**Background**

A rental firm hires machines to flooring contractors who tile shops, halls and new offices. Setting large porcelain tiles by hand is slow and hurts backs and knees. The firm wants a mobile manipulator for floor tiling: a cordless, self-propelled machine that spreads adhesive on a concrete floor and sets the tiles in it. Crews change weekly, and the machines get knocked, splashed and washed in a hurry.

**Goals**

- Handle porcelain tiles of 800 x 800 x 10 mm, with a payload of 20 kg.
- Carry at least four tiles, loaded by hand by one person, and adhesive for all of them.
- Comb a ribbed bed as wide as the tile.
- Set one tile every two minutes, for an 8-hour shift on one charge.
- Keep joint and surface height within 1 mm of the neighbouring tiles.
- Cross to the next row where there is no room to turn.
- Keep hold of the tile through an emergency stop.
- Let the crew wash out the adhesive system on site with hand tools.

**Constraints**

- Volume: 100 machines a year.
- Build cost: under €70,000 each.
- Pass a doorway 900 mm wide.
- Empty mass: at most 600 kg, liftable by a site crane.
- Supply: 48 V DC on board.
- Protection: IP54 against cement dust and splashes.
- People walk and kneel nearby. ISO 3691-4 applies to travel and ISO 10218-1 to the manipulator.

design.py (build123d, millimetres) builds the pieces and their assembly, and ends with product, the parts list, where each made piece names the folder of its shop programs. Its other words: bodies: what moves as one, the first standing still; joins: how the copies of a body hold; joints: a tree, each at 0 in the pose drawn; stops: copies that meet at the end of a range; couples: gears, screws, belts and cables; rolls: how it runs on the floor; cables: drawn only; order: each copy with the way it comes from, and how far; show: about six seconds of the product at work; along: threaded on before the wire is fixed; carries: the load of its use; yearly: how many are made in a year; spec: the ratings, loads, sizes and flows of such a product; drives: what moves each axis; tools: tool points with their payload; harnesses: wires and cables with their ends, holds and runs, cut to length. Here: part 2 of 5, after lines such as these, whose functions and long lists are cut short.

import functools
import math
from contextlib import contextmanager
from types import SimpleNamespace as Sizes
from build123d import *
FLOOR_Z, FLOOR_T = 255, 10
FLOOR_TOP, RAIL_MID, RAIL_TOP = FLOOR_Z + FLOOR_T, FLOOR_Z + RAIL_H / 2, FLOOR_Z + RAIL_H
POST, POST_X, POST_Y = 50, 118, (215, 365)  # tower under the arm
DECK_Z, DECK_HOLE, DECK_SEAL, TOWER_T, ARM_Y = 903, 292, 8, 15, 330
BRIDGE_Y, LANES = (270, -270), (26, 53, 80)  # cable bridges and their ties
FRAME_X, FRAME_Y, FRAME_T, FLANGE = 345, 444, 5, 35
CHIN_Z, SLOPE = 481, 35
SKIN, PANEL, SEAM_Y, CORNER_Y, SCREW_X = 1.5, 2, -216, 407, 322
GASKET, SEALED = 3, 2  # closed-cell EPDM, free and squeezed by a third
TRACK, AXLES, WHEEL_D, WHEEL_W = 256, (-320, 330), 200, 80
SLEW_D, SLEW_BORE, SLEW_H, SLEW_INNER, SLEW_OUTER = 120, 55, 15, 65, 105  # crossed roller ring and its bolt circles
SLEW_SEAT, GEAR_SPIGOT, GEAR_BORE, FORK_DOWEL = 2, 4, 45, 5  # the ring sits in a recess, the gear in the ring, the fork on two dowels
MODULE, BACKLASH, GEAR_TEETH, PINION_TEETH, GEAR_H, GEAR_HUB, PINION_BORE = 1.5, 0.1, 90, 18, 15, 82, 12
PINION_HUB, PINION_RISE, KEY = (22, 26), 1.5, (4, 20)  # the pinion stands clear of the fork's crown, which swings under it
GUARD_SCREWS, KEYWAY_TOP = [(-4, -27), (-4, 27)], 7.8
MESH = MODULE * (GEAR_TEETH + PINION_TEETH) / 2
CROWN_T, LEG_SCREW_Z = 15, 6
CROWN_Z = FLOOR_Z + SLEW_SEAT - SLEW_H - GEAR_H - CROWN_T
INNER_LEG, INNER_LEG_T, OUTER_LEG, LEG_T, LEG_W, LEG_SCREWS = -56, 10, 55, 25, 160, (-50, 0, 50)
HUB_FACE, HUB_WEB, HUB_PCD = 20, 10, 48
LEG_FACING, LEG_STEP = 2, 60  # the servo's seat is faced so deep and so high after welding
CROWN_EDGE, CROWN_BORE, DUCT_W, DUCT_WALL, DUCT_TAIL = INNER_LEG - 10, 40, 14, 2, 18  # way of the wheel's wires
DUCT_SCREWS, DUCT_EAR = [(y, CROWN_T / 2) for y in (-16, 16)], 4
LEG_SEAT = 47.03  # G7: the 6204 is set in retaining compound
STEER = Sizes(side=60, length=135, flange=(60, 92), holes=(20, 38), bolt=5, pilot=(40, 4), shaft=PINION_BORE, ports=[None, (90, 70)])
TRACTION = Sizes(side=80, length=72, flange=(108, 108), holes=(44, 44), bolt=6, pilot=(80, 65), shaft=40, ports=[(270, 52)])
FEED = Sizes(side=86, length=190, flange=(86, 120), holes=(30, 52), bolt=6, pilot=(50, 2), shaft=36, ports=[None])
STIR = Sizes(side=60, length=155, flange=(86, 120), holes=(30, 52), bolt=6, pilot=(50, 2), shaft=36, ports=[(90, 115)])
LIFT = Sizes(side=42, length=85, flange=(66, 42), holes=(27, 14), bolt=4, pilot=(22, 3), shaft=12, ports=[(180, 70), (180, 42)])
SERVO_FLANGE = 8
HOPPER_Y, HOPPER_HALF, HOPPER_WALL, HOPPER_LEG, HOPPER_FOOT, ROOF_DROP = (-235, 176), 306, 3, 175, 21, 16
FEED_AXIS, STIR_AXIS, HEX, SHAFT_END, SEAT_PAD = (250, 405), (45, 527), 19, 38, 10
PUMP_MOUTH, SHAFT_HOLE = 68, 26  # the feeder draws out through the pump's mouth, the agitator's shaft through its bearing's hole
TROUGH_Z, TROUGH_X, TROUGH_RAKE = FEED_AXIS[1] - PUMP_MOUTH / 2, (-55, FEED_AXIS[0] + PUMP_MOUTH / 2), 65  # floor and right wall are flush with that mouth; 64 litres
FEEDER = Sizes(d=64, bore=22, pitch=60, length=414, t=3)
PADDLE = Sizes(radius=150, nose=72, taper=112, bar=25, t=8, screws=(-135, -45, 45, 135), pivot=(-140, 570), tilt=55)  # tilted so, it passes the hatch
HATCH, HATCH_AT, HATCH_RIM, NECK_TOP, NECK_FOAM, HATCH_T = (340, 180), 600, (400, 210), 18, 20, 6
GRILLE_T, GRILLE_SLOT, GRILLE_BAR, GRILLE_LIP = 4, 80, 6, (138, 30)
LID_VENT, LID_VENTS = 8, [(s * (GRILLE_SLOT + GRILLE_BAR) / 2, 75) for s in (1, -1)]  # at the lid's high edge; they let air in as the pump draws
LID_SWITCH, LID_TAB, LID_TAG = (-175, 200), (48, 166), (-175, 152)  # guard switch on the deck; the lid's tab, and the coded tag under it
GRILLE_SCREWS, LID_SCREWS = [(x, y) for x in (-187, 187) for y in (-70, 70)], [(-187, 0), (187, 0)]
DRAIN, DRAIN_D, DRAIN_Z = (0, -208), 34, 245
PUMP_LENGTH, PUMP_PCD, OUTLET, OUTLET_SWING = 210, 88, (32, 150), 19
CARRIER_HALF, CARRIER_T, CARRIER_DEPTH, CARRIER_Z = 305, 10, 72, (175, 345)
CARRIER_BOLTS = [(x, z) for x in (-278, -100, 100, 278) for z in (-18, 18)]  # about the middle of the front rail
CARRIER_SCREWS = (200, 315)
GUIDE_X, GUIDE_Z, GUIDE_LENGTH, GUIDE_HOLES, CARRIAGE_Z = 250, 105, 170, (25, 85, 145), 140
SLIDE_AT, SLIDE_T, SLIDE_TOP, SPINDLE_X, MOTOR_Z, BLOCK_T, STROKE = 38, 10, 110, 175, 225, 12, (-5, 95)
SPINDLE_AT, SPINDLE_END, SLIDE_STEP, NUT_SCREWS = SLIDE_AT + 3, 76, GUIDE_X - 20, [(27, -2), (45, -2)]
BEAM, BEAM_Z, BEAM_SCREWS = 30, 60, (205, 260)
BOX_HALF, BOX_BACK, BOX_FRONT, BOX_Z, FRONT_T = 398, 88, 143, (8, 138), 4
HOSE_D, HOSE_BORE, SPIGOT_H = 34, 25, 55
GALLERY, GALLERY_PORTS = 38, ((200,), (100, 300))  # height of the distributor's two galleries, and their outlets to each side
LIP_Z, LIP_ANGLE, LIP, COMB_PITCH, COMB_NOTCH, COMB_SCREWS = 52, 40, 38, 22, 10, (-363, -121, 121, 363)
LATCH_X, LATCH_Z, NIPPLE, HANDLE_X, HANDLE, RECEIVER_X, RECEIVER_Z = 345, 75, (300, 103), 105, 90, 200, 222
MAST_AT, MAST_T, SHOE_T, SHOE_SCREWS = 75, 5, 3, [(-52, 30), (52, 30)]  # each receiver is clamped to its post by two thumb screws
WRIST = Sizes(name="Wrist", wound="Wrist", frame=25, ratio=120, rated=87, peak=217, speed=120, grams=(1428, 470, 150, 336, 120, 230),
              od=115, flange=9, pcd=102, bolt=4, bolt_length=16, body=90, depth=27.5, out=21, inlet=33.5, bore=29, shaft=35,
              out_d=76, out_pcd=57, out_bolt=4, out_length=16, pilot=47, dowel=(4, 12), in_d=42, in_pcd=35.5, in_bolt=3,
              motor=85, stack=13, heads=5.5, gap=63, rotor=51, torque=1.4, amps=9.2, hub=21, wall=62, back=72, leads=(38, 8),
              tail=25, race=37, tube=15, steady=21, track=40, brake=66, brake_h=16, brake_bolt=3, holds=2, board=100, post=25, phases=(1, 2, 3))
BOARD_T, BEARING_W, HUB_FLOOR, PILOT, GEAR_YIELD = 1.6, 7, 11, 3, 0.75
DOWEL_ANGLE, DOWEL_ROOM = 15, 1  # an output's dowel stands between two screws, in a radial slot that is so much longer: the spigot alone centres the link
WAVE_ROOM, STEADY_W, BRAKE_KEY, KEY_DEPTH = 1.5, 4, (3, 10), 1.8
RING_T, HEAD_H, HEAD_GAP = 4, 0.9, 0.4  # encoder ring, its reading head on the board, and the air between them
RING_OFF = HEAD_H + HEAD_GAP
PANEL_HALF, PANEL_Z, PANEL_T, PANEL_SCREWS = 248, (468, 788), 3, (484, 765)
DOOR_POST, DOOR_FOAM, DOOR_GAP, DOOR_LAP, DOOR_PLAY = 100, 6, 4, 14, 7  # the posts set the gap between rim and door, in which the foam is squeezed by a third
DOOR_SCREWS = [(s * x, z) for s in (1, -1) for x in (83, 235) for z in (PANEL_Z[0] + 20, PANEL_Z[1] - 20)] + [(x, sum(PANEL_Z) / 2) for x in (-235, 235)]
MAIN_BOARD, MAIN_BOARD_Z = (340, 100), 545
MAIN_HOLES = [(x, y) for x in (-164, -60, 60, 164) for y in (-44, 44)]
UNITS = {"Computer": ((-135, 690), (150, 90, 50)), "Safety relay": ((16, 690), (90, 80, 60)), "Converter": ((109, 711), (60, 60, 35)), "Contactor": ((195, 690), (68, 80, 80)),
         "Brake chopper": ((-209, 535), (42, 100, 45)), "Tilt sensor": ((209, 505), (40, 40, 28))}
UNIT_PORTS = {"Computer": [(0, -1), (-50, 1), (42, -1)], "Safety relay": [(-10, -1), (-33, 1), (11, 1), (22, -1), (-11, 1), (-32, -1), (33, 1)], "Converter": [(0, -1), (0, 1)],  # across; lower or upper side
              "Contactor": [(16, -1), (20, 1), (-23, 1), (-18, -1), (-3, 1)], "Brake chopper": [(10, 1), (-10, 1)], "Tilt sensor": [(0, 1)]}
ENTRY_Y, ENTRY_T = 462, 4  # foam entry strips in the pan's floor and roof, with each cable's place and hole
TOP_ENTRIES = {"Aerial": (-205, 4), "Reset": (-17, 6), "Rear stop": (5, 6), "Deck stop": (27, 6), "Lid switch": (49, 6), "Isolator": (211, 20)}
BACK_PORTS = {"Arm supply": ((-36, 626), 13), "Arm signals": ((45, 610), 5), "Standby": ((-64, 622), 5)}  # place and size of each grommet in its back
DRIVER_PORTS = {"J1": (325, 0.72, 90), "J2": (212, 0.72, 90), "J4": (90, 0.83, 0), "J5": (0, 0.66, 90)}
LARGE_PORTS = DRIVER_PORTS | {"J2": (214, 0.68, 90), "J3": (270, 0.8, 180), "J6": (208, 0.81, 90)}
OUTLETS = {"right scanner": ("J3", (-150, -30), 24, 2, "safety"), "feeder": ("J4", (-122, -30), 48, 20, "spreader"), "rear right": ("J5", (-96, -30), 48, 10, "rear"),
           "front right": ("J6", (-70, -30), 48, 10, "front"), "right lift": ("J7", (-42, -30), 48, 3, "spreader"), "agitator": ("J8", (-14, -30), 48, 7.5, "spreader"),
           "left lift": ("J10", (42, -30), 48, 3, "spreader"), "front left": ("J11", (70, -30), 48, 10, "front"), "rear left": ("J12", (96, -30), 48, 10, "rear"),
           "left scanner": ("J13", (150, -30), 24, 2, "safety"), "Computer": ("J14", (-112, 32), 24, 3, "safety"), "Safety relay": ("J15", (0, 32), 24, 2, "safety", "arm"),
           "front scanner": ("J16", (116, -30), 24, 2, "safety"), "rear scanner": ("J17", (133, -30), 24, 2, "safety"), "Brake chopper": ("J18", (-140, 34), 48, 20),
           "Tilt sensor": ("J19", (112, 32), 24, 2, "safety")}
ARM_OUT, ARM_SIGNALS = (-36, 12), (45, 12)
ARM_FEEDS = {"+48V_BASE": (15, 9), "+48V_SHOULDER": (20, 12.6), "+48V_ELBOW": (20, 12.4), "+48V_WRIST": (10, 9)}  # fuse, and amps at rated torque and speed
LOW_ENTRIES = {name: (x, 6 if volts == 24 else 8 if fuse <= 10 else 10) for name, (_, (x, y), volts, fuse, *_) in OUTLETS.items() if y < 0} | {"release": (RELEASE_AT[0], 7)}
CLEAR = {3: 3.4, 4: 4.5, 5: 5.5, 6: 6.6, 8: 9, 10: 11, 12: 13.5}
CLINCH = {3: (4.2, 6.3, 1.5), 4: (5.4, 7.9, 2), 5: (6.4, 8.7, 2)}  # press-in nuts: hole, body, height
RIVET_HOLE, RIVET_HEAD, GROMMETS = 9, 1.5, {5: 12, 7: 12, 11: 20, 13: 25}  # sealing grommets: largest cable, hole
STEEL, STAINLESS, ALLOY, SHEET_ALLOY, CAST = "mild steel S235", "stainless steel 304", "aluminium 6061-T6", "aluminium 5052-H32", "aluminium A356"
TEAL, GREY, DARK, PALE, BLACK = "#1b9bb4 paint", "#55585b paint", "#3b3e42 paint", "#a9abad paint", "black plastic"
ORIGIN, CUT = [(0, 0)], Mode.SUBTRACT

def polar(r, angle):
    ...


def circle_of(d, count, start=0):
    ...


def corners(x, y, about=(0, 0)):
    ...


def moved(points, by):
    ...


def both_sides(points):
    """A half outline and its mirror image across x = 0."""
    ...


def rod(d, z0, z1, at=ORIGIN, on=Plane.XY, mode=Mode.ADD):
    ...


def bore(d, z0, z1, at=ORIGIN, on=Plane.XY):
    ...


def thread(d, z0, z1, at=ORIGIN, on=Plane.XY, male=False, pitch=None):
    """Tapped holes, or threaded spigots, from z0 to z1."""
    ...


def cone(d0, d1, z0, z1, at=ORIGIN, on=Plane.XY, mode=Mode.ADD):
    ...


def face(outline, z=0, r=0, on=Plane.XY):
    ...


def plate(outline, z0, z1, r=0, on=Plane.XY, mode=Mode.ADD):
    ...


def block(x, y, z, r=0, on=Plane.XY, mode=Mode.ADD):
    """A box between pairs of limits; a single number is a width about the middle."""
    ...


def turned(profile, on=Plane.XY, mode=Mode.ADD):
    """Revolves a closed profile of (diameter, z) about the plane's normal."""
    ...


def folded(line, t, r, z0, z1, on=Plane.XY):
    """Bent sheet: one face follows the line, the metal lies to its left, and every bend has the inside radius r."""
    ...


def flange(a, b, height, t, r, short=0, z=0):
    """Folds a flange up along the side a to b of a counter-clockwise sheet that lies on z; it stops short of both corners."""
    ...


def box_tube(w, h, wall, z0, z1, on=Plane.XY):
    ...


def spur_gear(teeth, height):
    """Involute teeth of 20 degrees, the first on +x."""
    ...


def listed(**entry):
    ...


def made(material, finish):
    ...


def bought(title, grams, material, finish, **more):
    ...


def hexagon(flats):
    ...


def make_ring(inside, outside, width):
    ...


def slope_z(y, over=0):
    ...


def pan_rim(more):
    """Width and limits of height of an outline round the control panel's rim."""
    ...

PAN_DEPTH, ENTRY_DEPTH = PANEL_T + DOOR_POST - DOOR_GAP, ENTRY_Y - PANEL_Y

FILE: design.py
@made(SHEET_ALLOY, "aluminium")
def make_control_panel():
    low, high = PANEL_Z
    with BuildPart() as panel:
        folded([(low, PAN_DEPTH), (low, 0), (high, 0), (high, PAN_DEPTH)], PANEL_T, 3.5, PANEL_T - PANEL_HALF, PANEL_HALF - PANEL_T, Plane.YZ)
        bore(CLEAR[6], 0, PANEL_T, both_sides([(POST_X, z) for z in PANEL_SCREWS]))
        for d, at in panel_nuts().items():
            bore(CLINCH[d][0], 0, PANEL_T, at)
        for at, size in BACK_PORTS.values():
            bore(GROMMETS[size], 0, PANEL_T, [at])
        for z, entries in ((low, LOW_ENTRIES), (high - PANEL_T, TOP_ENTRIES)):
            for x, d in entries.values():
                bore(d + 6, -z, -z - PANEL_T, [(x, ENTRY_DEPTH)], Plane.XZ)
    return panel.part


@made(SHEET_ALLOY, "aluminium")
def make_panel_end():
    with BuildPart() as end:
        block(PANEL_Z, (0, PAN_DEPTH), (0, PANEL_T))
    return end.part


@made("foam", "black rubber")
def make_panel_gasket():
    with BuildPart() as gasket:
        block(*pan_rim(3), (0, DOOR_FOAM), 3)
        block(*pan_rim(-7), (0, DOOR_FOAM), 3, mode=CUT)
    return gasket.part


def entry_strip(entries):
    """Closed-cell EPDM; the holes are drawn as the cables stretch them."""
    places = [x for x, _ in entries.values()]
    with BuildPart() as strip:
        block((min(places) - 16, max(places) + 22), 40, (0, ENTRY_T), 3)
        for x, d in entries.values():
            bore(d, 0, ENTRY_T, [(x, 0)])
    return strip.part


@made("foam", "black rubber")
def make_lower_entry_strip():
    return entry_strip(LOW_ENTRIES)


@made("foam", "black rubber")
def make_upper_entry_strip():
    return entry_strip(TOP_ENTRIES)


def panel_nuts():
    return {3: moved(MAIN_HOLES, (0, MAIN_BOARD_Z)), 4: [p for name, (at, _) in UNITS.items() for p in moved(unit_ears(name), at)], 5: DOOR_SCREWS}


def mega_fit_pegs(at, turn=0, columns=2):
    bore(3, 0, BOARD_T, both_sides([(2.3 + 2.85 * columns, -2.3)]), Plane(Pos(*at) * Rot(0, 0, turn)))  # Molex Mega-Fit header of two rows


@made("FR4", "green")
def make_distribution_board():
    with BuildPart() as board:
        block(*MAIN_BOARD, (0, BOARD_T))
        bore(3.2, 0, BOARD_T, MAIN_HOLES)
        for _, at, _, fuse, *_ in OUTLETS.values():
            if fuse > 10:
                mega_fit_pegs(at, 180 * (at[1] > 0))
        mega_fit_pegs(ARM_OUT, columns=len(ARM_FEEDS))
    return board.part


@made(SHEET_ALLOY, "aluminium")
def make_cable_bridge():
    with BuildPart() as bridge:
        block(2 * POST_X + 20, 16, (0, 3), 4)
        bore(CLEAR[4], 0, 3, circle_of(2 * POST_X, 2))
        bore(7, 0, 3, both_sides([(lane + side, 0) for lane in LANES for side in (-7, 7)]))
    return bridge.part


def unit_ears(name):
    return circle_of(UNITS[name][1][0] + 14, 2)


def cased_unit(name, fins=0):
    width, height, depth = UNITS[name][1]
    with BuildPart() as unit:
        block(width, height, (0, depth), 3)
        block(width + 26, 20, (0, 3), 3)
        bore(CLEAR[4], 0, 3, unit_ears(name))
        for x, s in UNIT_PORTS[name]:
            plate(corners(9, 3, (x, s * height / 2)), depth - 22, depth - 10)
        if fins:
            with Locations((0, 0, depth)), GridLocations(10, 0, fins, 1):
                Box(5, height, 12, mode=CUT)
    return unit.part


@bought("fanless industrial computer 24 V 40 W with six isolated CAN channels and WLAN", 1300, "aluminium", "black paint")
def make_computer():
    return cased_unit("Computer", 13)


@bought("safety controller 24 V, two-channel stop, guard and reset inputs, two monitored outputs, safe speed and position limits, two CANopen Safety ports", 300, "PA6", "#e0b81c plastic")
def make_safety_relay():
    return cased_unit("Safety relay")


@bought("DC converter 48 V to 24 V, 120 W, fused", 350, "aluminium", "aluminium")
def make_converter():
    return cased_unit("Converter", 5)


@bought("safety pair of DC contactors in series, 60 V 100 A, separate 24 V coils, mirror contacts, precharge and two 5 A fused taps", 1100, "PA6", BLACK)
def make_contactor():
    return cased_unit("Contactor")


@bought("brake chopper 59 V with 1 ohm resistor, 2 kJ; discharges the rail while its 24 V input is off", 380, "aluminium", "aluminium")
def make_brake_chopper():
    return cased_unit("Brake chopper", 3)


@bought("two-axis safety inclinometer 24 V 1 W, CANopen Safety", 90, "aluminium", "black paint")
def make_tilt_sensor():
    return cased_unit("Tilt sensor")


# ---------------------------------------------------------------- wheel modules
def round_socket(on, d=16):
    """Socket for an M12 or M8 plug; its mouth lies on the plane."""
    rod(d, -7, 0, on=on)
    bore(d - 4, -5, 0, on=on)
    rod(d - 8, -5, 0, on=on)


def servo_port(s, k=0):
    if s.ports[k] is None:
        return Plane.XY.offset(s.length + 6)
    return Plane(Rot(0, 0, s.ports[k][0]) * Pos(s.side / 2 + 6, 0, s.ports[k][1]) * Rot(0, 90, 0))


def servo_case(s):
    """The flange seats on z = 0, the case lies above it and the output looks down."""
    with BuildPart() as case:
        block(*s.flange, (0, SERVO_FLANGE), 5)
        rod(s.side - 2, SERVO_FLANGE, 0.35 * s.length)
        block(s.side, s.side, (0.35 * s.length, s.length), 7)
        rod(s.pilot[0], -s.pilot[1], 0)
        bore(s.shaft + 0.1, -s.pilot[1], 30.1)
        bore(CLEAR[s.bolt], 0, SERVO_FLANGE, corners(*s.holes))
        for k in range(len(s.ports)):
            round_socket(servo_port(s, k))
    return case.part


STEER_UNIT = "servo gearmotor 48 V 200 W, planetary 30 to 1, with CAN drive and absolute encoder"
TRACTION_UNIT = "hub servo 48 V 400 W, planetary 50 to 1, taper roller output, with CAN drive, encoder and brake with monitored hand release"
SLEW_UNIT = "bolted crossed roller bearing 55 x 120 x 15, static 29.5 kN"


@bought(STEER_UNIT, 2190, "aluminium", "black paint")
def make_steering_servo():
    return servo_case(STEER)


@bought(STEER_UNIT, 60, "steel", "steel")
def make_steering_servo_shaft():
    with BuildPart() as shaft:
        rod(PINION_BORE - 0.02, -FLOOR_T - PINION_DROP, 30)
        chamfer(shaft.edges().sort_by(Axis.Z)[0], 0.5)
        extrude(key_outline(KEY_SEAT), amount=KEY[0], mode=CUT)
    return shaft.part


PINION_DROP = SLEW_H - SLEW_SEAT + GEAR_H - PINION_RISE
KEY_SEAT = Plane((3.5, 0, PINION_HUB[1] / 2 - FLOOR_T - PINION_DROP), (0, 0, 1), (1, 0, 0))  # DIN 6885


def key_outline(on, size=KEY):
    with BuildSketch(on, mode=Mode.PRIVATE) as outline:
        SlotOverall(size[1], size[0])
    return outline.sketch


def parallel_key(size):
    with BuildPart() as key:
        extrude(key_outline(Plane.XY, size), amount=size[0])
        chamfer(key.faces().sort_by(Axis.Z)[0].edges() + key.faces().sort_by(Axis.Z)[-1].edges(), 0.2)
    return key.part


@bought("parallel key DIN6885 A 4 x 4 x 20, steel C45", 2.4, "steel C45", "bright steel")
def make_pinion_key():
    return parallel_key(KEY)


@made("ASA", BLACK)
def make_pinion_guard():
    """Fills both nips of the steering gears."""
    with BuildPart() as guard:
        block((-22, 16), 72, (0, PINION_DROP), 4)
        bore(MODULE * (PINION_TEETH + 2) + 5, 0, PINION_DROP)
        bore(MODULE * (GEAR_TEETH + 2) + 5, 0, PINION_DROP, [(MESH, 0)])
        bore(CLEAR[4], 0, PINION_DROP, GUARD_SCREWS)
        bore(8.5, 12, PINION_DROP, GUARD_SCREWS)
    return guard.part


@bought(TRACTION_UNIT, 3900, "aluminium", "black paint")
def make_wheel_servo():
    """Thrown over, the lever on its end holds the brake open, so that the robot can be pushed without power."""
    case, end = servo_case(TRACTION), TRACTION.length
    with BuildPart() as servo:
        add(case)
        rod(20, end, end + 6)
        block(12, (-8, 38), (end + 2, end + 6), 4)
        rod(10, end + 6, end + 14, [(0, 31)])
    return servo.part


@bought(TRACTION_UNIT, 900, "steel", "steel")
def make_wheel_servo_flange():
    face_z = INNER_LEG - HUB_FACE
    with BuildPart() as output:
        rod(TRACTION.shaft, face_z, 30)
        rod(64, face_z, -TRACTION.pilot[1] - 0.3)
        rod(24, face_z - 4, face_z)
        thread(6, face_z, face_z + 10, circle_of(HUB_PCD, 6))
    return output.part


@bought(SLEW_UNIT, 631, "bearing steel", "steel")
def make_slewing_outer_ring():
    with BuildPart() as ring:
        turned([(85.4, 0), (SLEW_D, 0), (SLEW_D, SLEW_H), (85.4, SLEW_H), (85.4, 10.5), (91.4, 7.5), (85.4, 4.5)])
        bore(CLEAR[5], 0, SLEW_H, circle_of(SLEW_OUTER, 8, 22.5))
        bore(9.5, 0, 5.4, circle_of(SLEW_OUTER, 8, 22.5))
    return ring.part


@bought(SLEW_UNIT, 369, "bearing steel", "steel")
def make_slewing_inner_ring():
    with BuildPart() as ring:
        turned([(SLEW_BORE, 0), (85, 0), (85, 4.5), (91, 7.5), (85, 10.5), (85, SLEW_H), (SLEW_BORE, SLEW_H)])
        thread(5, 0, SLEW_H, circle_of(SLEW_INNER, 8, 22.5))
    return ring.part


FORK_DOWELS = circle_of(SLEW_INNER, 2, 90)
GEAR_NOSE = [(SLEW_BORE - 0.02, GEAR_H), (SLEW_BORE - 0.02, GEAR_H + GEAR_SPIGOT - 0.5), (SLEW_BORE - 1, GEAR_H + GEAR_SPIGOT)]  # g6 in the ring's bore


@made("steel C45", "blackened steel")
def make_steering_gear():
    with BuildPart() as gear:
        spur_gear(GEAR_TEETH, GEAR_H - 1)
        rod(GEAR_HUB, GEAR_H - 1, GEAR_H)
        turned([(0, GEAR_H), *GEAR_NOSE, (0, GEAR_H + GEAR_SPIGOT)])
        bore(GEAR_BORE, 0, GEAR_H + GEAR_SPIGOT)
        bore(FORK_DOWEL - 0.02, 0, GEAR_H, FORK_DOWELS)
        bore(CLEAR[5], 0, GEAR_H, circle_of(SLEW_INNER, 8, 22.5))
    return gear.part


PINION_SCREW = Plane(Rot(0, 0, 90) * Pos(PINION_HUB[0] / 2, 0, PINION_HUB[1] - 5) * Rot(0, 90, 0))


@listed(bought="ISO4026 M5x5")
def make_set_screw():
    with BuildPart() as screw:
        turned([(0, -5), (3.8, -5), (5, -4.4), (5, 0), (0, 0)])
        plate(hexagon(2.5), -2.3, 0, mode=CUT)
    return screw.part


@made("alloy steel 42CrMo4", "blackened steel")
def make_steering_pinion():
    with BuildPart() as pinion:
        spur_gear(PINION_TEETH, GEAR_H + 1)
        rod(PINION_HUB[0], GEAR_H + 1, PINION_HUB[1])
        bore(PINION_BORE, 0, PINION_HUB[1])  # H7
        block((0, KEYWAY_TOP), KEY[0], (0, PINION_HUB[1]), mode=CUT)
        thread(5, 0, -7, on=PINION_SCREW)
    return pinion.part


@made(STEEL, GREY)
def make_fork_crown(stock=0):
    with BuildPart() as crown:
        block((CROWN_EDGE, OUTER_LEG + stock), 130, (0, CROWN_T))
        bore(FORK_DOWEL + 0.02, 0, CROWN_T, FORK_DOWELS)
        bore(CROWN_BORE, 0, CROWN_T)
        block((CROWN_EDGE, 0), DUCT_W + 0.6, (0, CROWN_T), mode=CUT)  # for the cable duct
        bore(CLEAR[5], 0, CROWN_T, circle_of(SLEW_INNER, 8, 22.5))
        thread(6, OUTER_LEG, OUTER_LEG - 16, [(y, LEG_SCREW_Z) for y in LEG_SCREWS], Plane.YZ)
        thread(4, CROWN_EDGE, CROWN_EDGE + 10, DUCT_SCREWS, Plane.YZ)
    return crown.part


@made("ASA", BLACK)
def make_cable_duct():
    """Lines the crown's bore and slot, closes them against the tyre's grit, and ends in a tongue for a cable tie.."""
    d, inside = CROWN_BORE - 0.6, DUCT_W - 2 * DUCT_WALL
    with BuildPart() as room:
        rod(d - 2 * DUCT_WALL, DUCT_WALL, CROWN_T)
        block((CROWN_EDGE - DUCT_TAIL, 0), inside, (DUCT_WALL, CROWN_T))
        fillet(room.edges().filter_by(Axis.Z).group_by(Axis.X)[1], 5)
    with BuildPart() as duct:
        rod(d, 0, CROWN_T - 0.6)
        block((CROWN_EDGE, 0), DUCT_W, (0, CROWN_T - 0.6))
        block((CROWN_EDGE - DUCT_EAR, CROWN_EDGE), 44, (0, CROWN_T - 0.6))
        block((CROWN_EDGE - DUCT_TAIL, CROWN_EDGE), inside, (0, DUCT_WALL), 2)
        add(room.part, mode=CUT)
        bore(CLEAR[4], CROWN_EDGE - DUCT_EAR, CROWN_EDGE, moved(DUCT_SCREWS, (0, -0.3)), Plane.YZ)
    return duct.part


@made(STEEL, GREY)
def make_inner_leg(stock=0):
    with BuildPart() as leg:
        block(116, (-58, CROWN_Z - WHEEL_D / 2), (-LEG_FACING, INNER_LEG_T), 3)
        if not stock:
            block(116, (-58, LEG_STEP), (-LEG_FACING, 0), mode=CUT)
        bore(TRACTION.pilot[0] + (-2 * stock or 0.03), -LEG_FACING, INNER_LEG_T)  # H7
        thread(TRACTION.bolt, 0, INNER_LEG_T, corners(*TRACTION.holes))
    return leg.part


@made(ALLOY, "#8f9193 paint")
def make_outer_leg():
    crown, top = CROWN_Z - WHEEL_D / 2, FLOOR_Z - 5 - WHEEL_D / 2
    with BuildPart() as leg:
        rod(LEG_W, 0, LEG_T)
        block(LEG_W, (0, top), (0, LEG_T))
        block(LEG_W, (crown + CROWN_T - 1, top), (0, LEG_T - 8), mode=CUT)  # clears the steering gear
        bore(LEG_SEAT, 0, 15)
        bore(40, 15, 17)
        cone(LEG_SEAT + 1, LEG_SEAT, 0, 0.5, mode=CUT)
        screws = [(y, crown + LEG_SCREW_Z) for y in LEG_SCREWS]
        bore(CLEAR[6], 0, LEG_T, screws)
        bore(11, LEG_T - 6, LEG_T, screws)
    return leg.part


@made("steel C45", "blackened steel")
def make_stub_axle():
    seat = OUTER_LEG + 1 - HUB_FACE - HUB_WEB
    with BuildPart() as axle:
        turned([(0, -4), (23, -4), (23.96, -3.5), (23.96, 0), (63, 0), (63, 8), (26, 8), (26, seat), (20.01, seat), (20.01, seat + 13), (18, seat + 14), (0, seat + 14)])
        bore(CLEAR[6], 0, 8, circle_of(HUB_PCD, 6))
    return axle.part


@bought("drive wheel 200 x 80, polyurethane on cast iron, flange hub, 900 kg", 5600, "cast iron", "#2a2a2b plastic")
def make_wheel():
    half, web = WHEEL_W / 2, HUB_FACE + HUB_WEB
    with BuildPart() as wheel:
        turned([(24, HUB_FACE), (150, HUB_FACE), (156, -half), (WHEEL_D - 10, -half), (WHEEL_D, 5 - half), (WHEEL_D, half - 5), (WHEEL_D - 10, half), (156, half), (150, web), (24, web)])
        bore(CLEAR[6], HUB_FACE, web, circle_of(HUB_PCD, 6))
    return wheel.part


# ---------------------------------------------------------------- adhesive hopper
ON_SLOPE = Plane(Pos(0, -FRAME_Y, CHIN_Z) * Rot(SLOPE, 0, 0))
HOPPER_LENGTH = HOPPER_Y[1] - HOPPER_Y[0]


def rake_x(z):
    """The hopper's steep left wall at a height."""
    return TROUGH_X[0] - (z - TROUGH_Z) / math.tan(math.radians(TROUGH_RAKE))


@made(STAINLESS, "stainless steel")
def make_hopper_trough():
    (left, right), wall = TROUGH_X, Plane((TROUGH_X[0], 0, TROUGH_Z), (0, 1, 0), Vector(0, 0, 1).rotate(Axis.Y, TROUGH_RAKE))
    eaves = [tuple(wall.to_local_coords(Vector(rake_x(z := slope_z(y, -ROOF_DROP)), y, z)))[:2] for y in HOPPER_Y]
    with BuildPart() as trough:
        folded([(right, DECK_Z), (right, TROUGH_Z + 20), (right - 20, TROUGH_Z), (left, TROUGH_Z), (rake_x(DECK_Z), DECK_Z)], PANEL, 2.5, -HOPPER_Y[1], -HOPPER_Y[0], Plane.XZ)
        plate([*eaves, *((y, DECK_Z) for y in HOPPER_Y[::-1])], -2 * PANEL, PANEL, on=wall, mode=CUT)
        split(bisect_by=ON_SLOPE.offset(-ROOF_DROP), keep=Keep.BOTTOM)
        bore(DRAIN_D - 4, TROUGH_Z - PANEL, TROUGH_Z, [DRAIN])
    return trough.part


def hopper_wall(y, forward):
    """End wall whose front face is at y, on two legs whose feet are folded outward onto the floor plate."""
    side, top, knee, sole, (inner, outer) = TROUGH_X[1] + 18, slope_z(y, -ROOF_DROP), FLOOR_TOP + 25, FLOOR_TOP + HOPPER_WALL, (HOPPER_LEG - 25, HOPPER_LEG + 25)
    eaves = [(-outer, top)] if forward else [(-HOPPER_HALF, top), (-HOPPER_HALF, top - 10), (-outer, 655)]
    plate([*eaves, (-outer, knee), (-inner, knee), (-inner, 360), (inner, 360), (inner, knee), (outer, knee), (outer, 340), (side, 340), (side, top)], 0, HOPPER_WALL)
    leg = [(knee, HOPPER_WALL), (sole, HOPPER_WALL), (sole, HOPPER_WALL + 34)] if forward else [(sole, -34), (sole, 0), (knee, 0)]
    for x in (inner, -outer):
        folded(leg, HOPPER_WALL, 4, x, x + outer - inner, Plane.YZ)
    bore(CLEAR[8], -FLOOR_TOP, -sole, both_sides([(HOPPER_LEG, HOPPER_WALL + HOPPER_FOOT if forward else -HOPPER_FOOT)]), Plane.XZ)


@made(STAINLESS, "stainless steel")
def make_hopper_web():
    """Stands on the floor plate from a front leg to a rear leg, and takes the braking load."""
    with BuildPart() as web:
        block(HOPPER_Y, (FLOOR_TOP, TROUGH_Z - PANEL), (0, HOPPER_WALL))
    return web.part


@made(STAINLESS, "stainless steel")
def make_drain_pipe():
    return make_ring(DRAIN_D - 4, DRAIN_D, TROUGH_Z - PANEL - DRAIN_Z)


@bought("expanding rubber pipe plug 30, on a stainless stem with wing nut", 160, "rubber EPDM", "black rubber")
def make_drain_plug():
    """Closes the pipe flush with the hopper's floor."""
    top = TROUGH_Z - DRAIN_Z
    with BuildPart() as plug:
        turned([(0, -14), (14, -14), (14, -3), (DRAIN_D, -3), (DRAIN_D, 0), (12, 0), (12, top - 25), (DRAIN_D - 4, top - 25), (DRAIN_D - 4, top), (0, top)])
        block(50, 5, (-24, -8))
    return plug.part


@made(STAINLESS, "stainless steel")
def make_hopper_front():
    with BuildPart() as wall:
        hopper_wall(HOPPER_Y[0] - HOPPER_WALL, True)
        bore(PUMP_MOUTH, 0, HOPPER_WALL, [FEED_AXIS])
        bore(SHAFT_HOLE, 0, HOPPER_WALL, [STIR_AXIS])
    return wall.part


@made(STAINLESS, "stainless steel")
def make_hopper_back():
    with BuildPart() as wall:
        hopper_wall(HOPPER_Y[1], False)
        bore(FEED.pilot[0] + 0.4, 0, HOPPER_WALL, [FEED_AXIS, STIR_AXIS])
    return wall.part


def seat_pad(size, hole, screws):
    """Welded all round to a thin wall, which closes its tapped holes."""
    with BuildPart() as pad:
        block(*size, (0, SEAT_PAD), 6)
        if hole:
            bore(hole, 0, SEAT_PAD)
        thread(6, SEAT_PAD, 0, screws)
    return pad.part


@made(STAINLESS, "stainless steel")
def make_motor_pad():
    return seat_pad(FEED.flange, FEED.pilot[0] + 0.4, corners(*FEED.holes))


@made(STAINLESS, "stainless steel")
def make_pump_pad():
    return seat_pad((92, 92), PUMP_MOUTH, circle_of(PUMP_PCD, 4, 45))


@made(STAINLESS, "stainless steel")
def make_bearing_pad():
    return seat_pad((PUMP_PCD + 22, 60), SHAFT_HOLE, circle_of(PUMP_PCD, 2))


@made(STAINLESS, "stainless steel")
def make_hopper_roof():
    low, high = (ON_SLOPE.to_local_coords(Vector(0, y, slope_z(y, -ROOF_DROP))).Y for y in (HOPPER_Y[0] - 8, HOPPER_Y[1] + 2))
    with BuildPart() as roof:
        plate([(-HOPPER_LEG - 35, low), (HOPPER_HALF, low), (HOPPER_HALF, high), (-HOPPER_HALF - 4, high)], 0, PANEL, 2)
        plate(corners(HATCH[0] / 2, HATCH[1] / 2, (0, HATCH_AT)), 0, PANEL, 2.5, mode=CUT)
    return roof.part


@made(STAINLESS, "stainless steel")
def make_hopper_neck():
    """One half of the filling neck, which rises through the rack plate."""
    x, y = HATCH[0] / 2, HATCH[1] / 2
    with BuildPart() as neck:
        folded([(-x, 0), (-x, y), (x, y), (x, 0)], PANEL, 2.5, PANEL - ROOF_DROP, NECK_TOP)
    return neck.part


@made("foam", "black rubber")
def make_neck_collar():
    """One of two halves, squeezed between the hopper's roof and the rack plate: what is spilt stays outside the body."""
    with BuildPart() as collar:
        block(HATCH_RIM[0] + 40, (0, HATCH_RIM[1] / 2 + 20), (0, NECK_FOAM))
        block(HATCH[0] + 2 * PANEL, HATCH[1] + 2 * PANEL, (0, NECK_FOAM), 2.5 + PANEL, mode=CUT)
    return collar.part


def hatch_rim(t):
    block(*HATCH_RIM, (0, t), 8)
    block(*HATCH, (0, t), 2.5, mode=CUT)


@made(STAINLESS, "stainless steel")
def make_hatch_frame():
    with BuildPart() as frame:
        hatch_rim(HATCH_T)
        thread(5, HATCH_T, 0, GRILLE_SCREWS + LID_SCREWS)
    return frame.part


@made(STAINLESS, "stainless steel")
def make_hatch_grille():
    """Keeps out lumps, bags and buckets, and lets the paste fall through; a lip along its lower edge catches what runs down. The lid's switch guards the paddle."""
    (width, height), (reach, rise) = HATCH_RIM, GRILLE_LIP
    with BuildPart() as grille:
        folded([(-reach, rise), (-reach, 0), (height / 2, 0)], GRILLE_T, 5, -width / 2, width / 2, Plane.YZ)
        for k in range(4):
            plate(corners(GRILLE_SLOT / 2, HATCH[1] / 2 - 1, ((k - 1.5) * (GRILLE_SLOT + GRILLE_BAR), 0)), 0, GRILLE_T, 4, mode=CUT)
        bore(CLEAR[5], 0, GRILLE_T, GRILLE_SCREWS + LID_SCREWS)
    return grille.part


@made("foam", "black rubber")
def make_hatch_seal():
    with BuildPart() as seal:
        hatch_rim(GASKET)
        bore(10, 0, GASKET, GRILLE_SCREWS + LID_SCREWS)
    return seal.part


@made(STAINLESS, "stainless steel")
def make_hopper_lid():
    """Its upper edge hooks over the hatch frame, so that it stays on the slope when undone; its lower edge stands up as a grip."""
    half = HATCH_RIM[1] / 2 + 4
    with BuildPart() as lid:
        folded([(-half - PANEL, 20), (-half - PANEL, 0), (half, 0), (half, -14)], PANEL, 2.5, -HATCH_RIM[0] / 2, HATCH_RIM[0] / 2, Plane.YZ)
        edge, (width, reach) = -HATCH_RIM[0] / 2, LID_TAB
        block((edge, edge + width + 3), (half - 4, reach), (-14, PANEL), mode=CUT)
        block((edge, edge + width), (half - 4, reach), (0, PANEL))
        bore(CLEAR[4], 0, PANEL, moved(TAG_SCREWS, LID_TAG))
        bore(CLEAR[5], 0, PANEL, LID_SCREWS)
        bore(10, 0, PANEL, GRILLE_SCREWS)
        bore(LID_VENT, 0, PANEL, LID_VENTS)
    return lid.part


TAG_SCREWS = circle_of(22, 2)


@bought("coded tag for a safety guard switch, 36 x 26 x 13, tapped M4", 20, "PA6", BLACK)
def make_lid_tag():
    with BuildPart() as tag:
        block(36, 26, (-13, 0), 3)
        thread(4, 0, -10, TAG_SCREWS)
    return tag.part


def thumb_screw(length):
    with BuildPart() as screw:
        turned([(0, 0), (10, 0), (10, 8), (20, 8), (20, 12), (0, 12)])
        thread(5, 0, -length, male=True)
    return screw.part


@bought("knurled thumb screw M5 x 16, stainless", 23, "stainless steel", "stainless steel")
def make_thumb_screw():
    return thumb_screw(16)


@bought("knurled thumb screw M5 x 8, stainless", 21, "stainless steel", "stainless steel")
def make_short_thumb_screw():
    return thumb_screw(8)


def hopper_shaft(screws=()):
    with BuildPart() as shaft:
        plate(hexagon(HEX), -HOPPER_LENGTH / 2 - SHAFT_END, HOPPER_LENGTH / 2 + SHAFT_END)
        if screws:
            thread(6, -HEX / 2, HEX / 2, [(0, z) for z in screws], Plane.XZ)
    return shaft.part


@made(STAINLESS, "stainless steel")
def make_hopper_shaft():
    return hopper_shaft()


@made(STAINLESS, "stainless steel")
def make_agitator_shaft():
    return hopper_shaft(PADDLE.screws)

@bought("cold-rolled helicoid auger flight 64 x 22, pitch 60, 3 thick, stainless, cut to 417", 480, "stainless steel", "stainless steel")
def make_feeder_flight():
    with BuildPart() as flight:
        with BuildLine():
            Helix(FEEDER.pitch, FEEDER.length, FEEDER.d / 2)
        sweep(face([(d / 2, z) for d, z in ((FEEDER.bore, 0), (FEEDER.d, 0), (FEEDER.d, FEEDER.t), (FEEDER.bore, FEEDER.t))], on=Plane.XZ), is_frenet=True)
    return flight.part


@made(STAINLESS, "stainless steel")
def make_agitator_paddle():
    """A flat gate that sweeps the steep wall and the floor toward the feeder. With its shaft drawn, it lifts out through the hatch."""
    p, end = PADDLE, HOPPER_LENGTH / 2 - 8
    with BuildPart() as paddle:
        plate(both_sides([(p.nose, -end), (p.radius, p.taper - end), (p.radius, end)]), 0, p.t, 5)
        for s in (1, -1):
            plate([(s * x, y) for x, y in ((20, 30 - end), (p.nose - 10, 30 - end), (p.radius - p.bar, -75), (20, -75))], 0, p.t, 5, mode=CUT)
            for span in ((-45, 45), (75, end - 30)):
                block((s * 20, s * (p.radius - p.bar)), span, (0, p.t), 5, mode=CUT)
        bore(CLEAR[6], 0, p.t, [(0, y) for y in p.screws])
    return paddle.part


def hex_socket(d, length):
    """Turning part of a unit that sits on a hopper wall and takes the end of a shaft."""
    with BuildPart() as socket:
        rod(d, 0.5, length)
        plate(hexagon(HEX + 0.3), 0, SHAFT_END - HOPPER_WALL - SEAT_PAD + 0.6, mode=CUT)
    return socket.part


FEED_UNIT = "brushless gear motor 48 V 750 W, 20 to 1, sealed hexagon output, with CAN drive"
STIR_UNIT = "brushless gear motor 48 V 200 W, 100 to 1, sealed hexagon output, with CAN drive"
PUMP_UNIT = "progressive cavity mortar pump, 12 l/min at 150 rpm"
HEX_BEARING = "sealed stainless flange bearing, 19 hexagon bore"


@bought(FEED_UNIT, 7200, "aluminium", "black paint")
def make_feed_motor():
    return servo_case(FEED)


@bought(FEED_UNIT, 175, "stainless steel", "steel")
def make_feed_motor_output():
    return hex_socket(FEED.shaft, 30)


@bought(STIR_UNIT, 3300, "aluminium", "black paint")
def make_agitator_motor():
    return servo_case(STIR)


@bought(STIR_UNIT, 175, "stainless steel", "steel")
def make_agitator_motor_output():
    return hex_socket(STIR.shaft, 30)


@bought(PUMP_UNIT, 4800, "steel", "#5e3a3c paint")
def make_pump_stator():
    with BuildPart() as stator:
        turned([(64, 0), (102, 0), (102, 8), (72, 8), (72, PUMP_LENGTH), (26, PUMP_LENGTH), (26, PUMP_LENGTH - 14.8), (36.1, PUMP_LENGTH - 14.8), (36.1, 45), (64, 30)])
        bore(CLEAR[6], 0, 8, circle_of(PUMP_PCD, 4, 45))
        thread(6, PUMP_LENGTH, PUMP_LENGTH - 12, circle_of(58, 2, 90))
    return stator.part


@bought(PUMP_UNIT, 1500, "stainless steel", "steel")
def make_pump_rotor():
    return hex_socket(36, PUMP_LENGTH - 15)


OUTLET_RUN = Plane(Pos(0, 0, OUTLET[0]) * Rot(0, OUTLET_SWING - 90, 0))  # aimed over the spreader's inlet, so that the hose bends in one plane


@bought("pump outlet elbow DN25 with lever coupling and swaged hose tail", 900, "stainless steel", "stainless steel")
def make_outlet_elbow():
    out, run = OUTLET
    with BuildPart() as elbow:
        rod(86, 0, 8)
        rod(34, 8, out)
        with Locations((0, 0, out)):
            Sphere(19)
        turned([(0, 0), (33, 0), (33, run - 85), (46, run - 83), (46, run - 42), (30, run - 39), (30, run - 32), (HOSE_D + 4, run - 32), (HOSE_D + 4, run), (0, run)], OUTLET_RUN)
        for x in (22, -29):  # the coupling's levers
            block((x, x + 7), 10, (run - 80, run - 35), 2, OUTLET_RUN)
        bore(25, 0, out)
        bore(24, 0, run, on=OUTLET_RUN)
        bore(CLEAR[6], 0, 8, circle_of(58, 2, 90))
    return elbow.part


@bought(HEX_BEARING, 380, "stainless steel", "stainless steel")
def make_agitator_bearing():
    with BuildPart() as housing:
        block(PUMP_PCD + 20, 40, (0, 8), 15)
        rod(56, 0, 34)
        bore(36.1, 0, 30.1)
        bore(CLEAR[6], 0, 8, circle_of(PUMP_PCD, 2))
    return housing.part


@bought(HEX_BEARING, 120, "stainless steel", "steel")
def make_agitator_bearing_ring():
    return hex_socket(36, 30)


# ---------------------------------------------------------------- spreader: x across, y the height over the floor, z forward
ACROSS = Plane((0, 0, 0), (0, 0, 1), (-1, 0, 0))  # sections: depth, height
ON_LIP = Plane(Pos(0, LIP_Z, BOX_FRONT) * Rot(-LIP_ANGLE, 0, 0))
GUIDE_UNIT = "profile rail and carriage 15, standard, 170 long, 11.4 kN"
LIFT_UNIT = "ball screw servo 48 V 100 W, screw 12 x 5 with nut, CAN drive, encoder and brake"


@made(ALLOY, "aluminium")
def make_carrier_plate():
    with BuildPart() as carrier:
        block(2 * CARRIER_HALF, (88, CARRIER_Z[1] - 4), (0, CARRIER_T), 5)
        block(260, (165, 248), (0, CARRIER_T), 12, mode=CUT)  # cables
        bore(CLEAR[6], 0, CARRIER_T, moved(CARRIER_BOLTS, (0, RAIL_MID)))
        thread(4, 0, CARRIER_T, both_sides([(GUIDE_X, GUIDE_Z + z) for z in GUIDE_HOLES]))
        thread(6, 0, CARRIER_T, both_sides([(GUIDE_X + 12, GUIDE_Z - 5)]))
        bore(CLEAR[5], 0, CARRIER_T, both_sides([(SPINDLE_X + x, MOTOR_Z + BLOCK_T / 2) for x in (-17, 17)]))
        for s in (1, -1):
            thread(4, s * CARRIER_HALF, s * (CARRIER_HALF - 12), [(z, CARRIER_T / 2) for z in CARRIER_SCREWS], Plane.YZ)
    return carrier.part


@made(SHEET_ALLOY, PALE)
def make_carrier_cover():
    """Lies on its front face, with the top and both sides folded back."""
    half, (low, high), depth = CARRIER_HALF + SKIN, CARRIER_Z, CARRIER_DEPTH - 0.5
    with BuildPart() as cover:
        block(2 * half - 10, (low, high - 5), (0, SKIN))
        flange((half, low), (half, high - 6), depth, SKIN, 2)
        flange((half, high), (-half, high), depth, SKIN, 2, 6)
        flange((-half, high - 6), (-half, low), depth, SKIN, 2)
        for x in (-70, 70):  # the receivers' cables
            plate(corners(22, 70, (x, low)), 0, SKIN, 12, mode=CUT)
            plate(corners(38, 18, (2 * x, 217)), 0, SKIN, 4, mode=CUT)  # window for greasing a spindle
        bore(CLEAR[4], -half, half, [(z, CARRIER_DEPTH - CARRIER_T / 2) for z in CARRIER_SCREWS], Plane.YZ)
    return cover.part


@bought(GUIDE_UNIT, 245, "bearing steel", "steel")
def make_guide_rail():
    with BuildPart() as rail:
        plate(both_sides([(7.5, 0), (7.5, 7), (5.5, 9), (7.5, 11), (7.5, 15)]), -GUIDE_LENGTH, 0, on=Plane.XZ)
        bore(CLEAR[4], 0, 15, [(0, z) for z in GUIDE_HOLES])
        bore(7.5, 9.7, 15, [(0, z) for z in GUIDE_HOLES])
    return rail.part


@bought(GUIDE_UNIT, 180, "bearing steel", "steel")
def make_guide_carriage():
    top = SLIDE_AT - CARRIER_T
    with BuildPart() as carriage:
        block(34, 60, (4.3, top))
        plate(both_sides([(7.55, 0), (7.55, 7), (5.55, 9), (7.55, 11), (7.55, 15.1)]), -30, 30, on=Plane.XZ, mode=CUT)
        thread(4, top, top - 5, corners(13, 13))
    return carriage.part


@made(ALLOY, "aluminium")
def make_lift_slide(stock=0):
    """The ledge for the nut block is milled square to the carriage's face."""
    edge, top, half = SPINDLE_X + 15, CARRIAGE_Z + 30, SLIDE_T / 2
    with BuildPart() as slide:
        plate([(GUIDE_X + 25, BEAM_Z - 15), (GUIDE_X + 25, top), (SLIDE_STEP, top), (SLIDE_STEP, SLIDE_TOP + stock), (edge, SLIDE_TOP + stock), (edge, BEAM_Z - 15)], -half, half)
        fillet(slide.edges().filter_by(Axis.Z).group_by(Axis.X)[-1], 3)
        bore(CLEAR[4], -half, half, corners(13, 13, (GUIDE_X, CARRIAGE_Z)))
        bore(CLEAR[6], -half, half, [(x, BEAM_Z) for x in BEAM_SCREWS])
        if not stock:
            thread(5, -SLIDE_TOP, 12 - SLIDE_TOP, [(SPINDLE_X + x, 0) for x, _ in NUT_SCREWS], Plane.XZ)
    return slide.part


@made(ALLOY, "aluminium")
def make_nut_block():
    """It bears with its rolled faces only. The nut finds its spindle's line within the holes' play, and is tightened with the lift raised."""
    with BuildPart() as seat:
        block((-24, 51), 44, (0, BLOCK_T), 4)
        bore(23, 0, BLOCK_T)
        bore(CLEAR[5], 0, BLOCK_T, NUT_SCREWS)
        thread(4, 0, BLOCK_T, circle_of(32, 2, 90))
    return seat.part


@made(ALLOY, "aluminium")
def make_lift_motor_block(stock=0):
    """Its back is milled square to the servo's seat, and the pilot is bored from that back."""
    back = SPINDLE_AT - CARRIER_T
    with BuildPart() as seat:
        block(72, (-23, back + stock), (0, BLOCK_T))
        fillet(seat.edges().filter_by(Axis.Z).group_by(Axis.Y)[0], 4)
        bore(LIFT.pilot[0] + (-2 * stock or 0.02), 0, BLOCK_T)  # H7
        thread(LIFT.bolt, BLOCK_T, 0, corners(*LIFT.holes))
        if not stock:
            thread(5, -back, 14 - back, [(x, BLOCK_T / 2) for x in (-17, 17)], Plane.XZ)
    return seat.part


@bought(LIFT_UNIT, 750, "aluminium", "black paint")
def make_lift_servo():
    return servo_case(LIFT)


@bought(LIFT_UNIT, 160, "bearing steel", "steel")
def make_lift_spindle():
    with BuildPart() as spindle:
        rod(LIFT.shaft, SPINDLE_END - MOTOR_Z - BLOCK_T, 30)
    return spindle.part


@bought(LIFT_UNIT, 110, "bearing steel", "steel")
def make_lift_nut():
    with BuildPart() as nut:
        turned([(12.1, -24), (22, -24), (22, 0), (42, 0), (42, 8), (12.1, 8)])
        bore(CLEAR[4], 0, 8, circle_of(32, 2, 90))
        bore(7.5, 3.5, 8, circle_of(32, 2, 90))
    return nut.part


@made(STAINLESS, "stainless steel")
def make_spreader_beam():
    with BuildPart() as beam:
        box_tube(BEAM, BEAM, 3, -BOX_HALF, BOX_HALF, Plane.YZ)
        bore(6, 0, BEAM / 2, on=Plane.XZ)  # vents the tube for welding, and drains it
    return beam.part


@made(STAINLESS, "stainless steel")
def make_beam_pad():
    return seat_pad((80, 26), 0, circle_of(BEAM_SCREWS[1] - BEAM_SCREWS[0], 2))


@made(STAINLESS, "stainless steel")
def make_spreader_back():
    with BuildPart() as wall:
        block(2 * BOX_HALF, BOX_Z, (0, PANEL))
    return wall.part


@made("rubber EPDM", "black rubber")
def make_spreader_wiper():
    with BuildPart() as wiper:  # closes the gap under the back wall
        block(2 * BOX_HALF - 1, (1, 36), (0, 3))
    return wiper.part


@made(STAINLESS, "stainless steel")
def make_spreader_front():
    down, forward = polar(LIP, LIP_ANGLE)
    with BuildPart() as wall:
        folded([(BOX_FRONT + forward, LIP_Z - down), (BOX_FRONT, LIP_Z), (BOX_FRONT, BOX_Z[1])], FRONT_T, 5, -BOX_HALF, BOX_HALF, ACROSS)
        thread(4, BOX_FRONT, BOX_FRONT - FRONT_T, both_sides([NIPPLE, *((LATCH_X + x, LATCH_Z) for x in (-14, 14))]))
        thread(4, 0, -FRONT_T, [(x, -26) for x in COMB_SCREWS], ON_LIP)
    return wall.part


@made(STAINLESS, "stainless steel")
def make_spreader_end():
    low, high = BOX_Z
    with BuildPart() as end:
        plate([(44, low), (178, low), (178, 20), (BOX_FRONT + 3, 56), (BOX_FRONT + 3, high), (BOX_BACK - 3, high), (BOX_BACK - 3, 80), (44, 80)], 0, 3, 3)
    return end.part


@made("stainless spring steel 301", "stainless steel")
def make_comb():
    with BuildPart() as comb:
        block(2 * BOX_HALF - 2, (-58, -16), (0, SKIN))
        with Locations((0, -58, 0)), GridLocations(COMB_PITCH, 0, 37, 1):  # the outermost two run out at the spreader's ends
            Box(COMB_NOTCH, 30, 10, mode=CUT)
        bore(CLEAR[4], 0, SKIN, [(x, -26) for x in COMB_SCREWS])
    return comb.part


@made(STAINLESS, "stainless steel")
def make_spreader_lid():
    half = (BOX_FRONT - BOX_BACK) / 2 + 3.5
    with BuildPart() as lid:
        folded([(-half, -12), (-half, 0), (half, 0), (half, -12)], SKIN, 2, -BOX_HALF - 5, BOX_HALF + 5, Plane.YZ)
        bore(HOSE_BORE - 4, 0, SKIN)
        bore(CLEAR[5], 0, SKIN, both_sides(moved(circle_of(HANDLE, 2), (HANDLE_X, 0))))
    return lid.part


GALLERY_BACK, GALLERY_FRONT = (BOX_FRONT - BOX_BACK) / 2 - PANEL - 0.5, (BOX_BACK - BOX_FRONT) / 2 + FRONT_T + 0.5


def gallery_ports(level):
    for x, y in both_sides([(x, GALLERY_FRONT) for x in GALLERY_PORTS[level - 1]]):
        plate(corners(25, 34, (x, y)), -level * GALLERY, SKIN - level * GALLERY, 5, mode=CUT)


@made(STAINLESS, "stainless steel")
def make_distributor():
    """Hangs under the lid and lifts out with it, open in front for washing. With its shelf it halves the flow twice, by ways of equal length.
    It holds the feed pressure within the lid's weldment, and its depth in the box keeps the lid from prying the latches.."""
    with BuildPart() as angle:
        folded([(GALLERY_FRONT, -2 * GALLERY), (GALLERY_BACK, -2 * GALLERY), (GALLERY_BACK, 0)], SKIN, 2, 0.5 - BOX_HALF, BOX_HALF - 0.5, Plane.YZ)
        gallery_ports(2)
    return angle.part


@made(STAINLESS, "stainless steel")
def make_distributor_shelf():
    with BuildPart() as shelf:
        block(2 * BOX_HALF - 1, (GALLERY_FRONT, GALLERY_BACK - SKIN), (-GALLERY, SKIN - GALLERY))
        gallery_ports(1)
    return shelf.part


@bought("weld-on cam and groove adapter DN20, EN 14420-7, stainless", 70, "stainless steel", "stainless steel")
def make_inlet_spigot():
    with BuildPart() as spigot:
        turned([(HOSE_BORE - 4, 0), (32, 0), (32, 12), (27, 15), (27, 19), (32, 22), (32, 28), (30, 30), (HOSE_BORE - 4, 30)])
    return spigot.part


@bought("cam and groove clamp coupling DN20, EN 14420-7, with swaged tail for hose DN25, stainless", 210, "stainless steel", "stainless steel")
def make_hose_coupling():
    with BuildPart() as coupling:
        turned([(32, 6), (42, 6), (42, 31), (HOSE_D + 4, 33), (HOSE_D + 4, SPIGOT_H), (HOSE_BORE - 4, SPIGOT_H), (HOSE_BORE - 4, 30), (32, 30)])
        for x in (20, -27):  # its levers
            block((x, x + 7), 10, (12, SPIGOT_H + 8), 2)
    return coupling.part


@bought("bridge handle, 90 centres, tapped M5", 45, "aluminium", "aluminium")
def make_lid_handle():
    half = HANDLE / 2
    with BuildPart() as handle:
        plate(both_sides([(half + 7, 0), (half + 5, 16), (half - 10, 30)]), -7, 7, on=Plane.XZ)
        plate(both_sides([(half - 6, 0), (half - 7, 13), (half - 15, 22)]), -7, 7, on=Plane.XZ, mode=CUT)
        thread(5, 0, 10, circle_of(HANDLE, 2))
    return handle.part


@bought("toggle latch clip 75 with hook bail, stainless, 750 N", 70, "stainless steel", "stainless steel")
def make_toggle_latch():
    top = BOX_Z[1] + SKIN - LATCH_Z
    with BuildPart() as latch:
        block(38, (-7, 22), (0, 1.5), 3)
        plate([(1.5, 24), (1.5, 0), (9, -16), (12, -16), (14, 24)], -8, 8, on=ACROSS)
        plate(both_sides([(3, 20), (3, 36), (14, 50), (14, top + 3)]), 7, 10)
        plate(both_sides([(1, 40), (10, 51), (10, top - 3)]), 7, 10, mode=CUT)
        block(28, (top, top + 3), (-6, 10))
        block(28, (top - 10, top), (7, 10))  # keeper, with its two rivets
        rod(5, 10, 11.5, moved(circle_of(15, 2), (0, top - 4)))
        bore(CLEAR[4], 0, 1.5, circle_of(28, 2))
    return latch.part


@bought("flushing nipple M4 with cap, stainless", 30, "stainless steel", "stainless steel")
def make_flushing_nipple():
    with BuildPart() as nipple:
        plate(hexagon(19), 0, 6)
        rod(11, 6, 22)
        thread(4, 0, -FRONT_T, male=True)
    return nipple.part


RECEIVER_SCREWS = corners(15, 30)


def shoe_ears(t):
    x, y = SHOE_SCREWS[1]
    block(2 * x + 22, (y - 12, y + 12), (0, t), 5)


@made(STAINLESS, "stainless steel")
def make_receiver_post():
    """Stands behind the lid's way out. The heads of the receiver's screws peg into it, so that the receiver comes back to its height."""
    with BuildPart() as post:
        block(50, (BEAM_Z + BEAM / 2 - RECEIVER_Z, SHOE_SCREWS[0][1]), (0, MAST_T))
        shoe_ears(MAST_T)
        bore(7.3, 0, MAST_T, RECEIVER_SCREWS)
        thread(5, MAST_T, 0, SHOE_SCREWS)
    return post.part


@made(STAINLESS, "stainless steel")
def make_receiver_shoe():
    """Its sole keeps splashes off the receiver."""
    with BuildPart() as shoe:
        folded([(-59, 59), (-59, 0), (SHOE_SCREWS[0][1], 0)], SHOE_T, 3.5, -38, 38, Plane.YZ)
        shoe_ears(SHOE_T)
        bore(CLEAR[4], 0, SHOE_T, RECEIVER_SCREWS)
        bore(CLEAR[5], 0, SHOE_T, SHOE_SCREWS)
    return shoe.part


@bought("laser level receiver, 18 to 60 V, 2 W, CAN", 450, "aluminium", "#2b2b2e paint")
def make_laser_receiver():
    with BuildPart() as receiver:
        plate(both_sides([(38, 0), (38, 38), (20, 56)]), -52, 52, 3, Plane.XZ)
        block(16, 80, (54, 56), 7, mode=CUT)
        for s in (1, -1):
            block(12, 80, (-2, 1), 5, Plane((s * 29, 0, 47), (1, 0, -s), (s, 0, 1)), CUT)
        thread(4, 0, 9, RECEIVER_SCREWS)
    return receiver.part


# ---------------------------------------------------------------- joint modules
def make_reducer_housing(j):
    with BuildPart() as case:
        turned([(j.shaft + 0.9, -j.depth), (j.body - 1.6, -j.depth), (j.body, 0.8 - j.depth), (j.body, 0), (j.od, 0), (j.od, j.flange), (j.body, j.flange),
                (j.body, j.out - 1), (j.out_d + 0.9, j.out - 1), (j.out_d + 0.9, 2), (j.shaft + 0.9, 2)])
        bore(CLEAR[j.bolt], 0, j.flange, circle_of(j.pcd, 12, 15))
    return case.part


def make_reducer_output(j):
    recess = j.out - PILOT - 0.5
    with BuildPart() as output:
        turned([(j.shaft + 0.9, 2.3), (j.out_d, 2.3), (j.out_d, j.out - 0.5), (j.out_d - 1, j.out), (j.pilot, j.out), (j.pilot, recess), (j.shaft + 0.9, recess)])
        thread(j.out_bolt, j.out, j.out - 1.5 * j.out_bolt, circle_of(j.out_pcd, 12))
        bore(j.dowel[0] - 0.02, j.out, j.out - j.dowel[1] / 2, [output_dowel(j)])
    return output.part


def output_dowel(j):
    return polar(j.out_pcd / 2, DOWEL_ANGLE)


def output_slot(j):
    return j.dowel[0] + 0.02, j.dowel[0] + DOWEL_ROOM


def make_wave_generator(j):
    with BuildPart() as shaft:
        turned([(j.bore, -j.inlet), (j.in_d, -j.inlet), (j.in_d, -j.depth - 0.4), (j.shaft, -j.depth - 0.4), (j.shaft, j.out + 1), (j.bore, j.out + 1)])
        thread(j.in_bolt, -j.inlet, 4.5 - j.inlet, circle_of(j.in_pcd, 6))
    return shaft.part


def make_stator(j):
    """The stack's rim seats on z = 0."""
    with BuildPart() as stator:
        rod(j.motor, 0, j.stack)
        rod(j.motor - 5, -j.heads, j.stack + j.heads)
        bore(j.gap, -j.heads, j.stack + j.heads)
        with Locations((0, 0, j.stack / 2)), PolarLocations(j.gap / 2, 24):  # slot mouths
            Box(2.4, 1.2, j.stack, mode=CUT)
    return stator.part


def make_brake(j):
    with BuildPart() as brake:
        turned([(j.tail + 9, 0), (j.brake, 0), (j.brake, j.brake_h), (j.tail + 9, j.brake_h), (j.tail + 9, 5.2), (j.brake - 18, 5.2), (j.brake - 18, 2.8), (j.tail + 9, 2.8)])
        bore(CLEAR[j.brake_bolt], 0, j.brake_h, circle_of(j.brake - 10, 3, 30))
        bore(2 * j.brake_bolt, j.brake_h - 2, j.brake_h, circle_of(j.brake - 10, 3, 30))
    return brake.part


def make_brake_disc(j):
    with BuildPart() as disc:
        rod(j.tail + 8, 1, j.brake_h - 2)
        rod(j.brake - 20, 3, 5)
        bore(j.tail - 0.97, 0, j.brake_h)
        block((0, j.tail / 2 + 0.9), BRAKE_KEY[0], (0, j.brake_h), mode=CUT)
    return disc.part


@bought("parallel key DIN6885 A 3 x 3 x 10, steel C45", 0.7, "steel C45", "bright steel")
def make_brake_key():
    return parallel_key(BRAKE_KEY)


def brake_key_seat(j):
    return Plane(((j.tail - 1) / 2 - KEY_DEPTH, 0, -j.back - j.brake_h / 2), (0, 0, 1), (1, 0, 0))


def make_wave_spring(race):
    """Three waves, 0.3 higher than the room behind the bearing."""
    t, rise = 0.4, WAVE_ROOM - 0.1
    with BuildPart() as spring:
        with BuildLine() as rims:
            for d in (race - 4, race - 0.4):
                Spline([(*polar(d / 2, 10 * k), rise * math.sin(math.radians(15 * k)) ** 2 - 0.15) for k in range(36)], periodic=True)
        add(Solid.extrude(Face.make_surface_from_curves(*rims.edges()), (0, 0, t)))
    return spring.part


def make_encoder_ring(j, seat, hub):
    with BuildPart() as ring:
        rod(j.track, 0, RING_T)
        rod(seat + 2, -hub, RING_T)
        bore(seat + 0.03, -hub, RING_T)
    return ring.part


def rotor_shaft(j):
    """Centred on the wave generator; carries the rotor, the rear bearing, the keyed brake disc, the motor's encoder ring against a shoulder, and the cable tube's bearing."""
    nose, hub, end, inside = 3 - j.inlet, -j.inlet - j.hub, RING_OFF - j.back - j.post, j.tube + 3
    with BuildPart() as shaft:
        turned([(inside, -j.inlet), (j.in_d + 0.02, -j.inlet), (j.in_d + 0.02, nose - 0.5), (j.in_d + 1, nose), (j.rotor + 4, nose), (j.rotor + 4, -j.inlet - 2),
                (j.rotor - 0.05, -j.inlet - 2), (j.rotor - 0.05, hub + 1), (j.rotor - 2, hub), (j.tail + 3, hub), (j.tail + 3, -j.wall), (j.tail + 0.01, -j.wall),
                (j.tail + 0.01, -j.wall - BEARING_W), (j.tail - 1, -j.wall - BEARING_W - 1), (j.tail - 1, end + RING_T), (j.tail - 2, end + RING_T), (j.tail - 2, end + 0.3),
                (j.tail - 2.6, end), (j.steady - 0.01, end), (j.steady - 0.01, end + STEADY_W), (inside, end + STEADY_W)])
        bore(CLEAR[j.in_bolt], hub, -j.inlet, circle_of(j.in_pcd, 6))
        extrude(key_outline(brake_key_seat(j), BRAKE_KEY), amount=BRAKE_KEY[0], mode=CUT)
    return shaft.part


def cable_tube(j):
    """Turns with the output, shields the wires from the rotor and carries the output's encoder ring behind the board, next to its own bearing."""
    with BuildPart() as tube:
        rod(j.tube, -j.back - j.post - 10, j.out + 10)
        bore(j.tube - 2, -j.back - j.post - 10, j.out + 10)
    return tube.part


def driver_outline(j):
    """A disc with a flat on +x, where the wires come past."""
    return j.board / 2, j.board / 2 - 12, j.tube + 4


def driver_port(j, ref):
    angle, part, turn = (DRIVER_PORTS if j is WRIST else LARGE_PORTS)[ref]
    return polar(part * j.board / 2, angle), turn


def driver_board(j, pegged=()):
    radius, flat, hole = driver_outline(j)
    with BuildPart() as board:
        rod(2 * radius, 0, BOARD_T)
        block((flat, radius), j.board, (0, BOARD_T), mode=CUT)
        bore(hole, 0, BOARD_T)
        bore(3.2, 0, BOARD_T, board_posts(j))
        for ref in pegged:
            mega_fit_pegs(*driver_port(j, ref))
    return board.part


def board_posts(j):
    return circle_of(j.board - 10, 3, 60)


@made("alloy steel 42CrMo4", "steel")
def make_wrist_rotor_shaft():
    return rotor_shaft(WRIST)
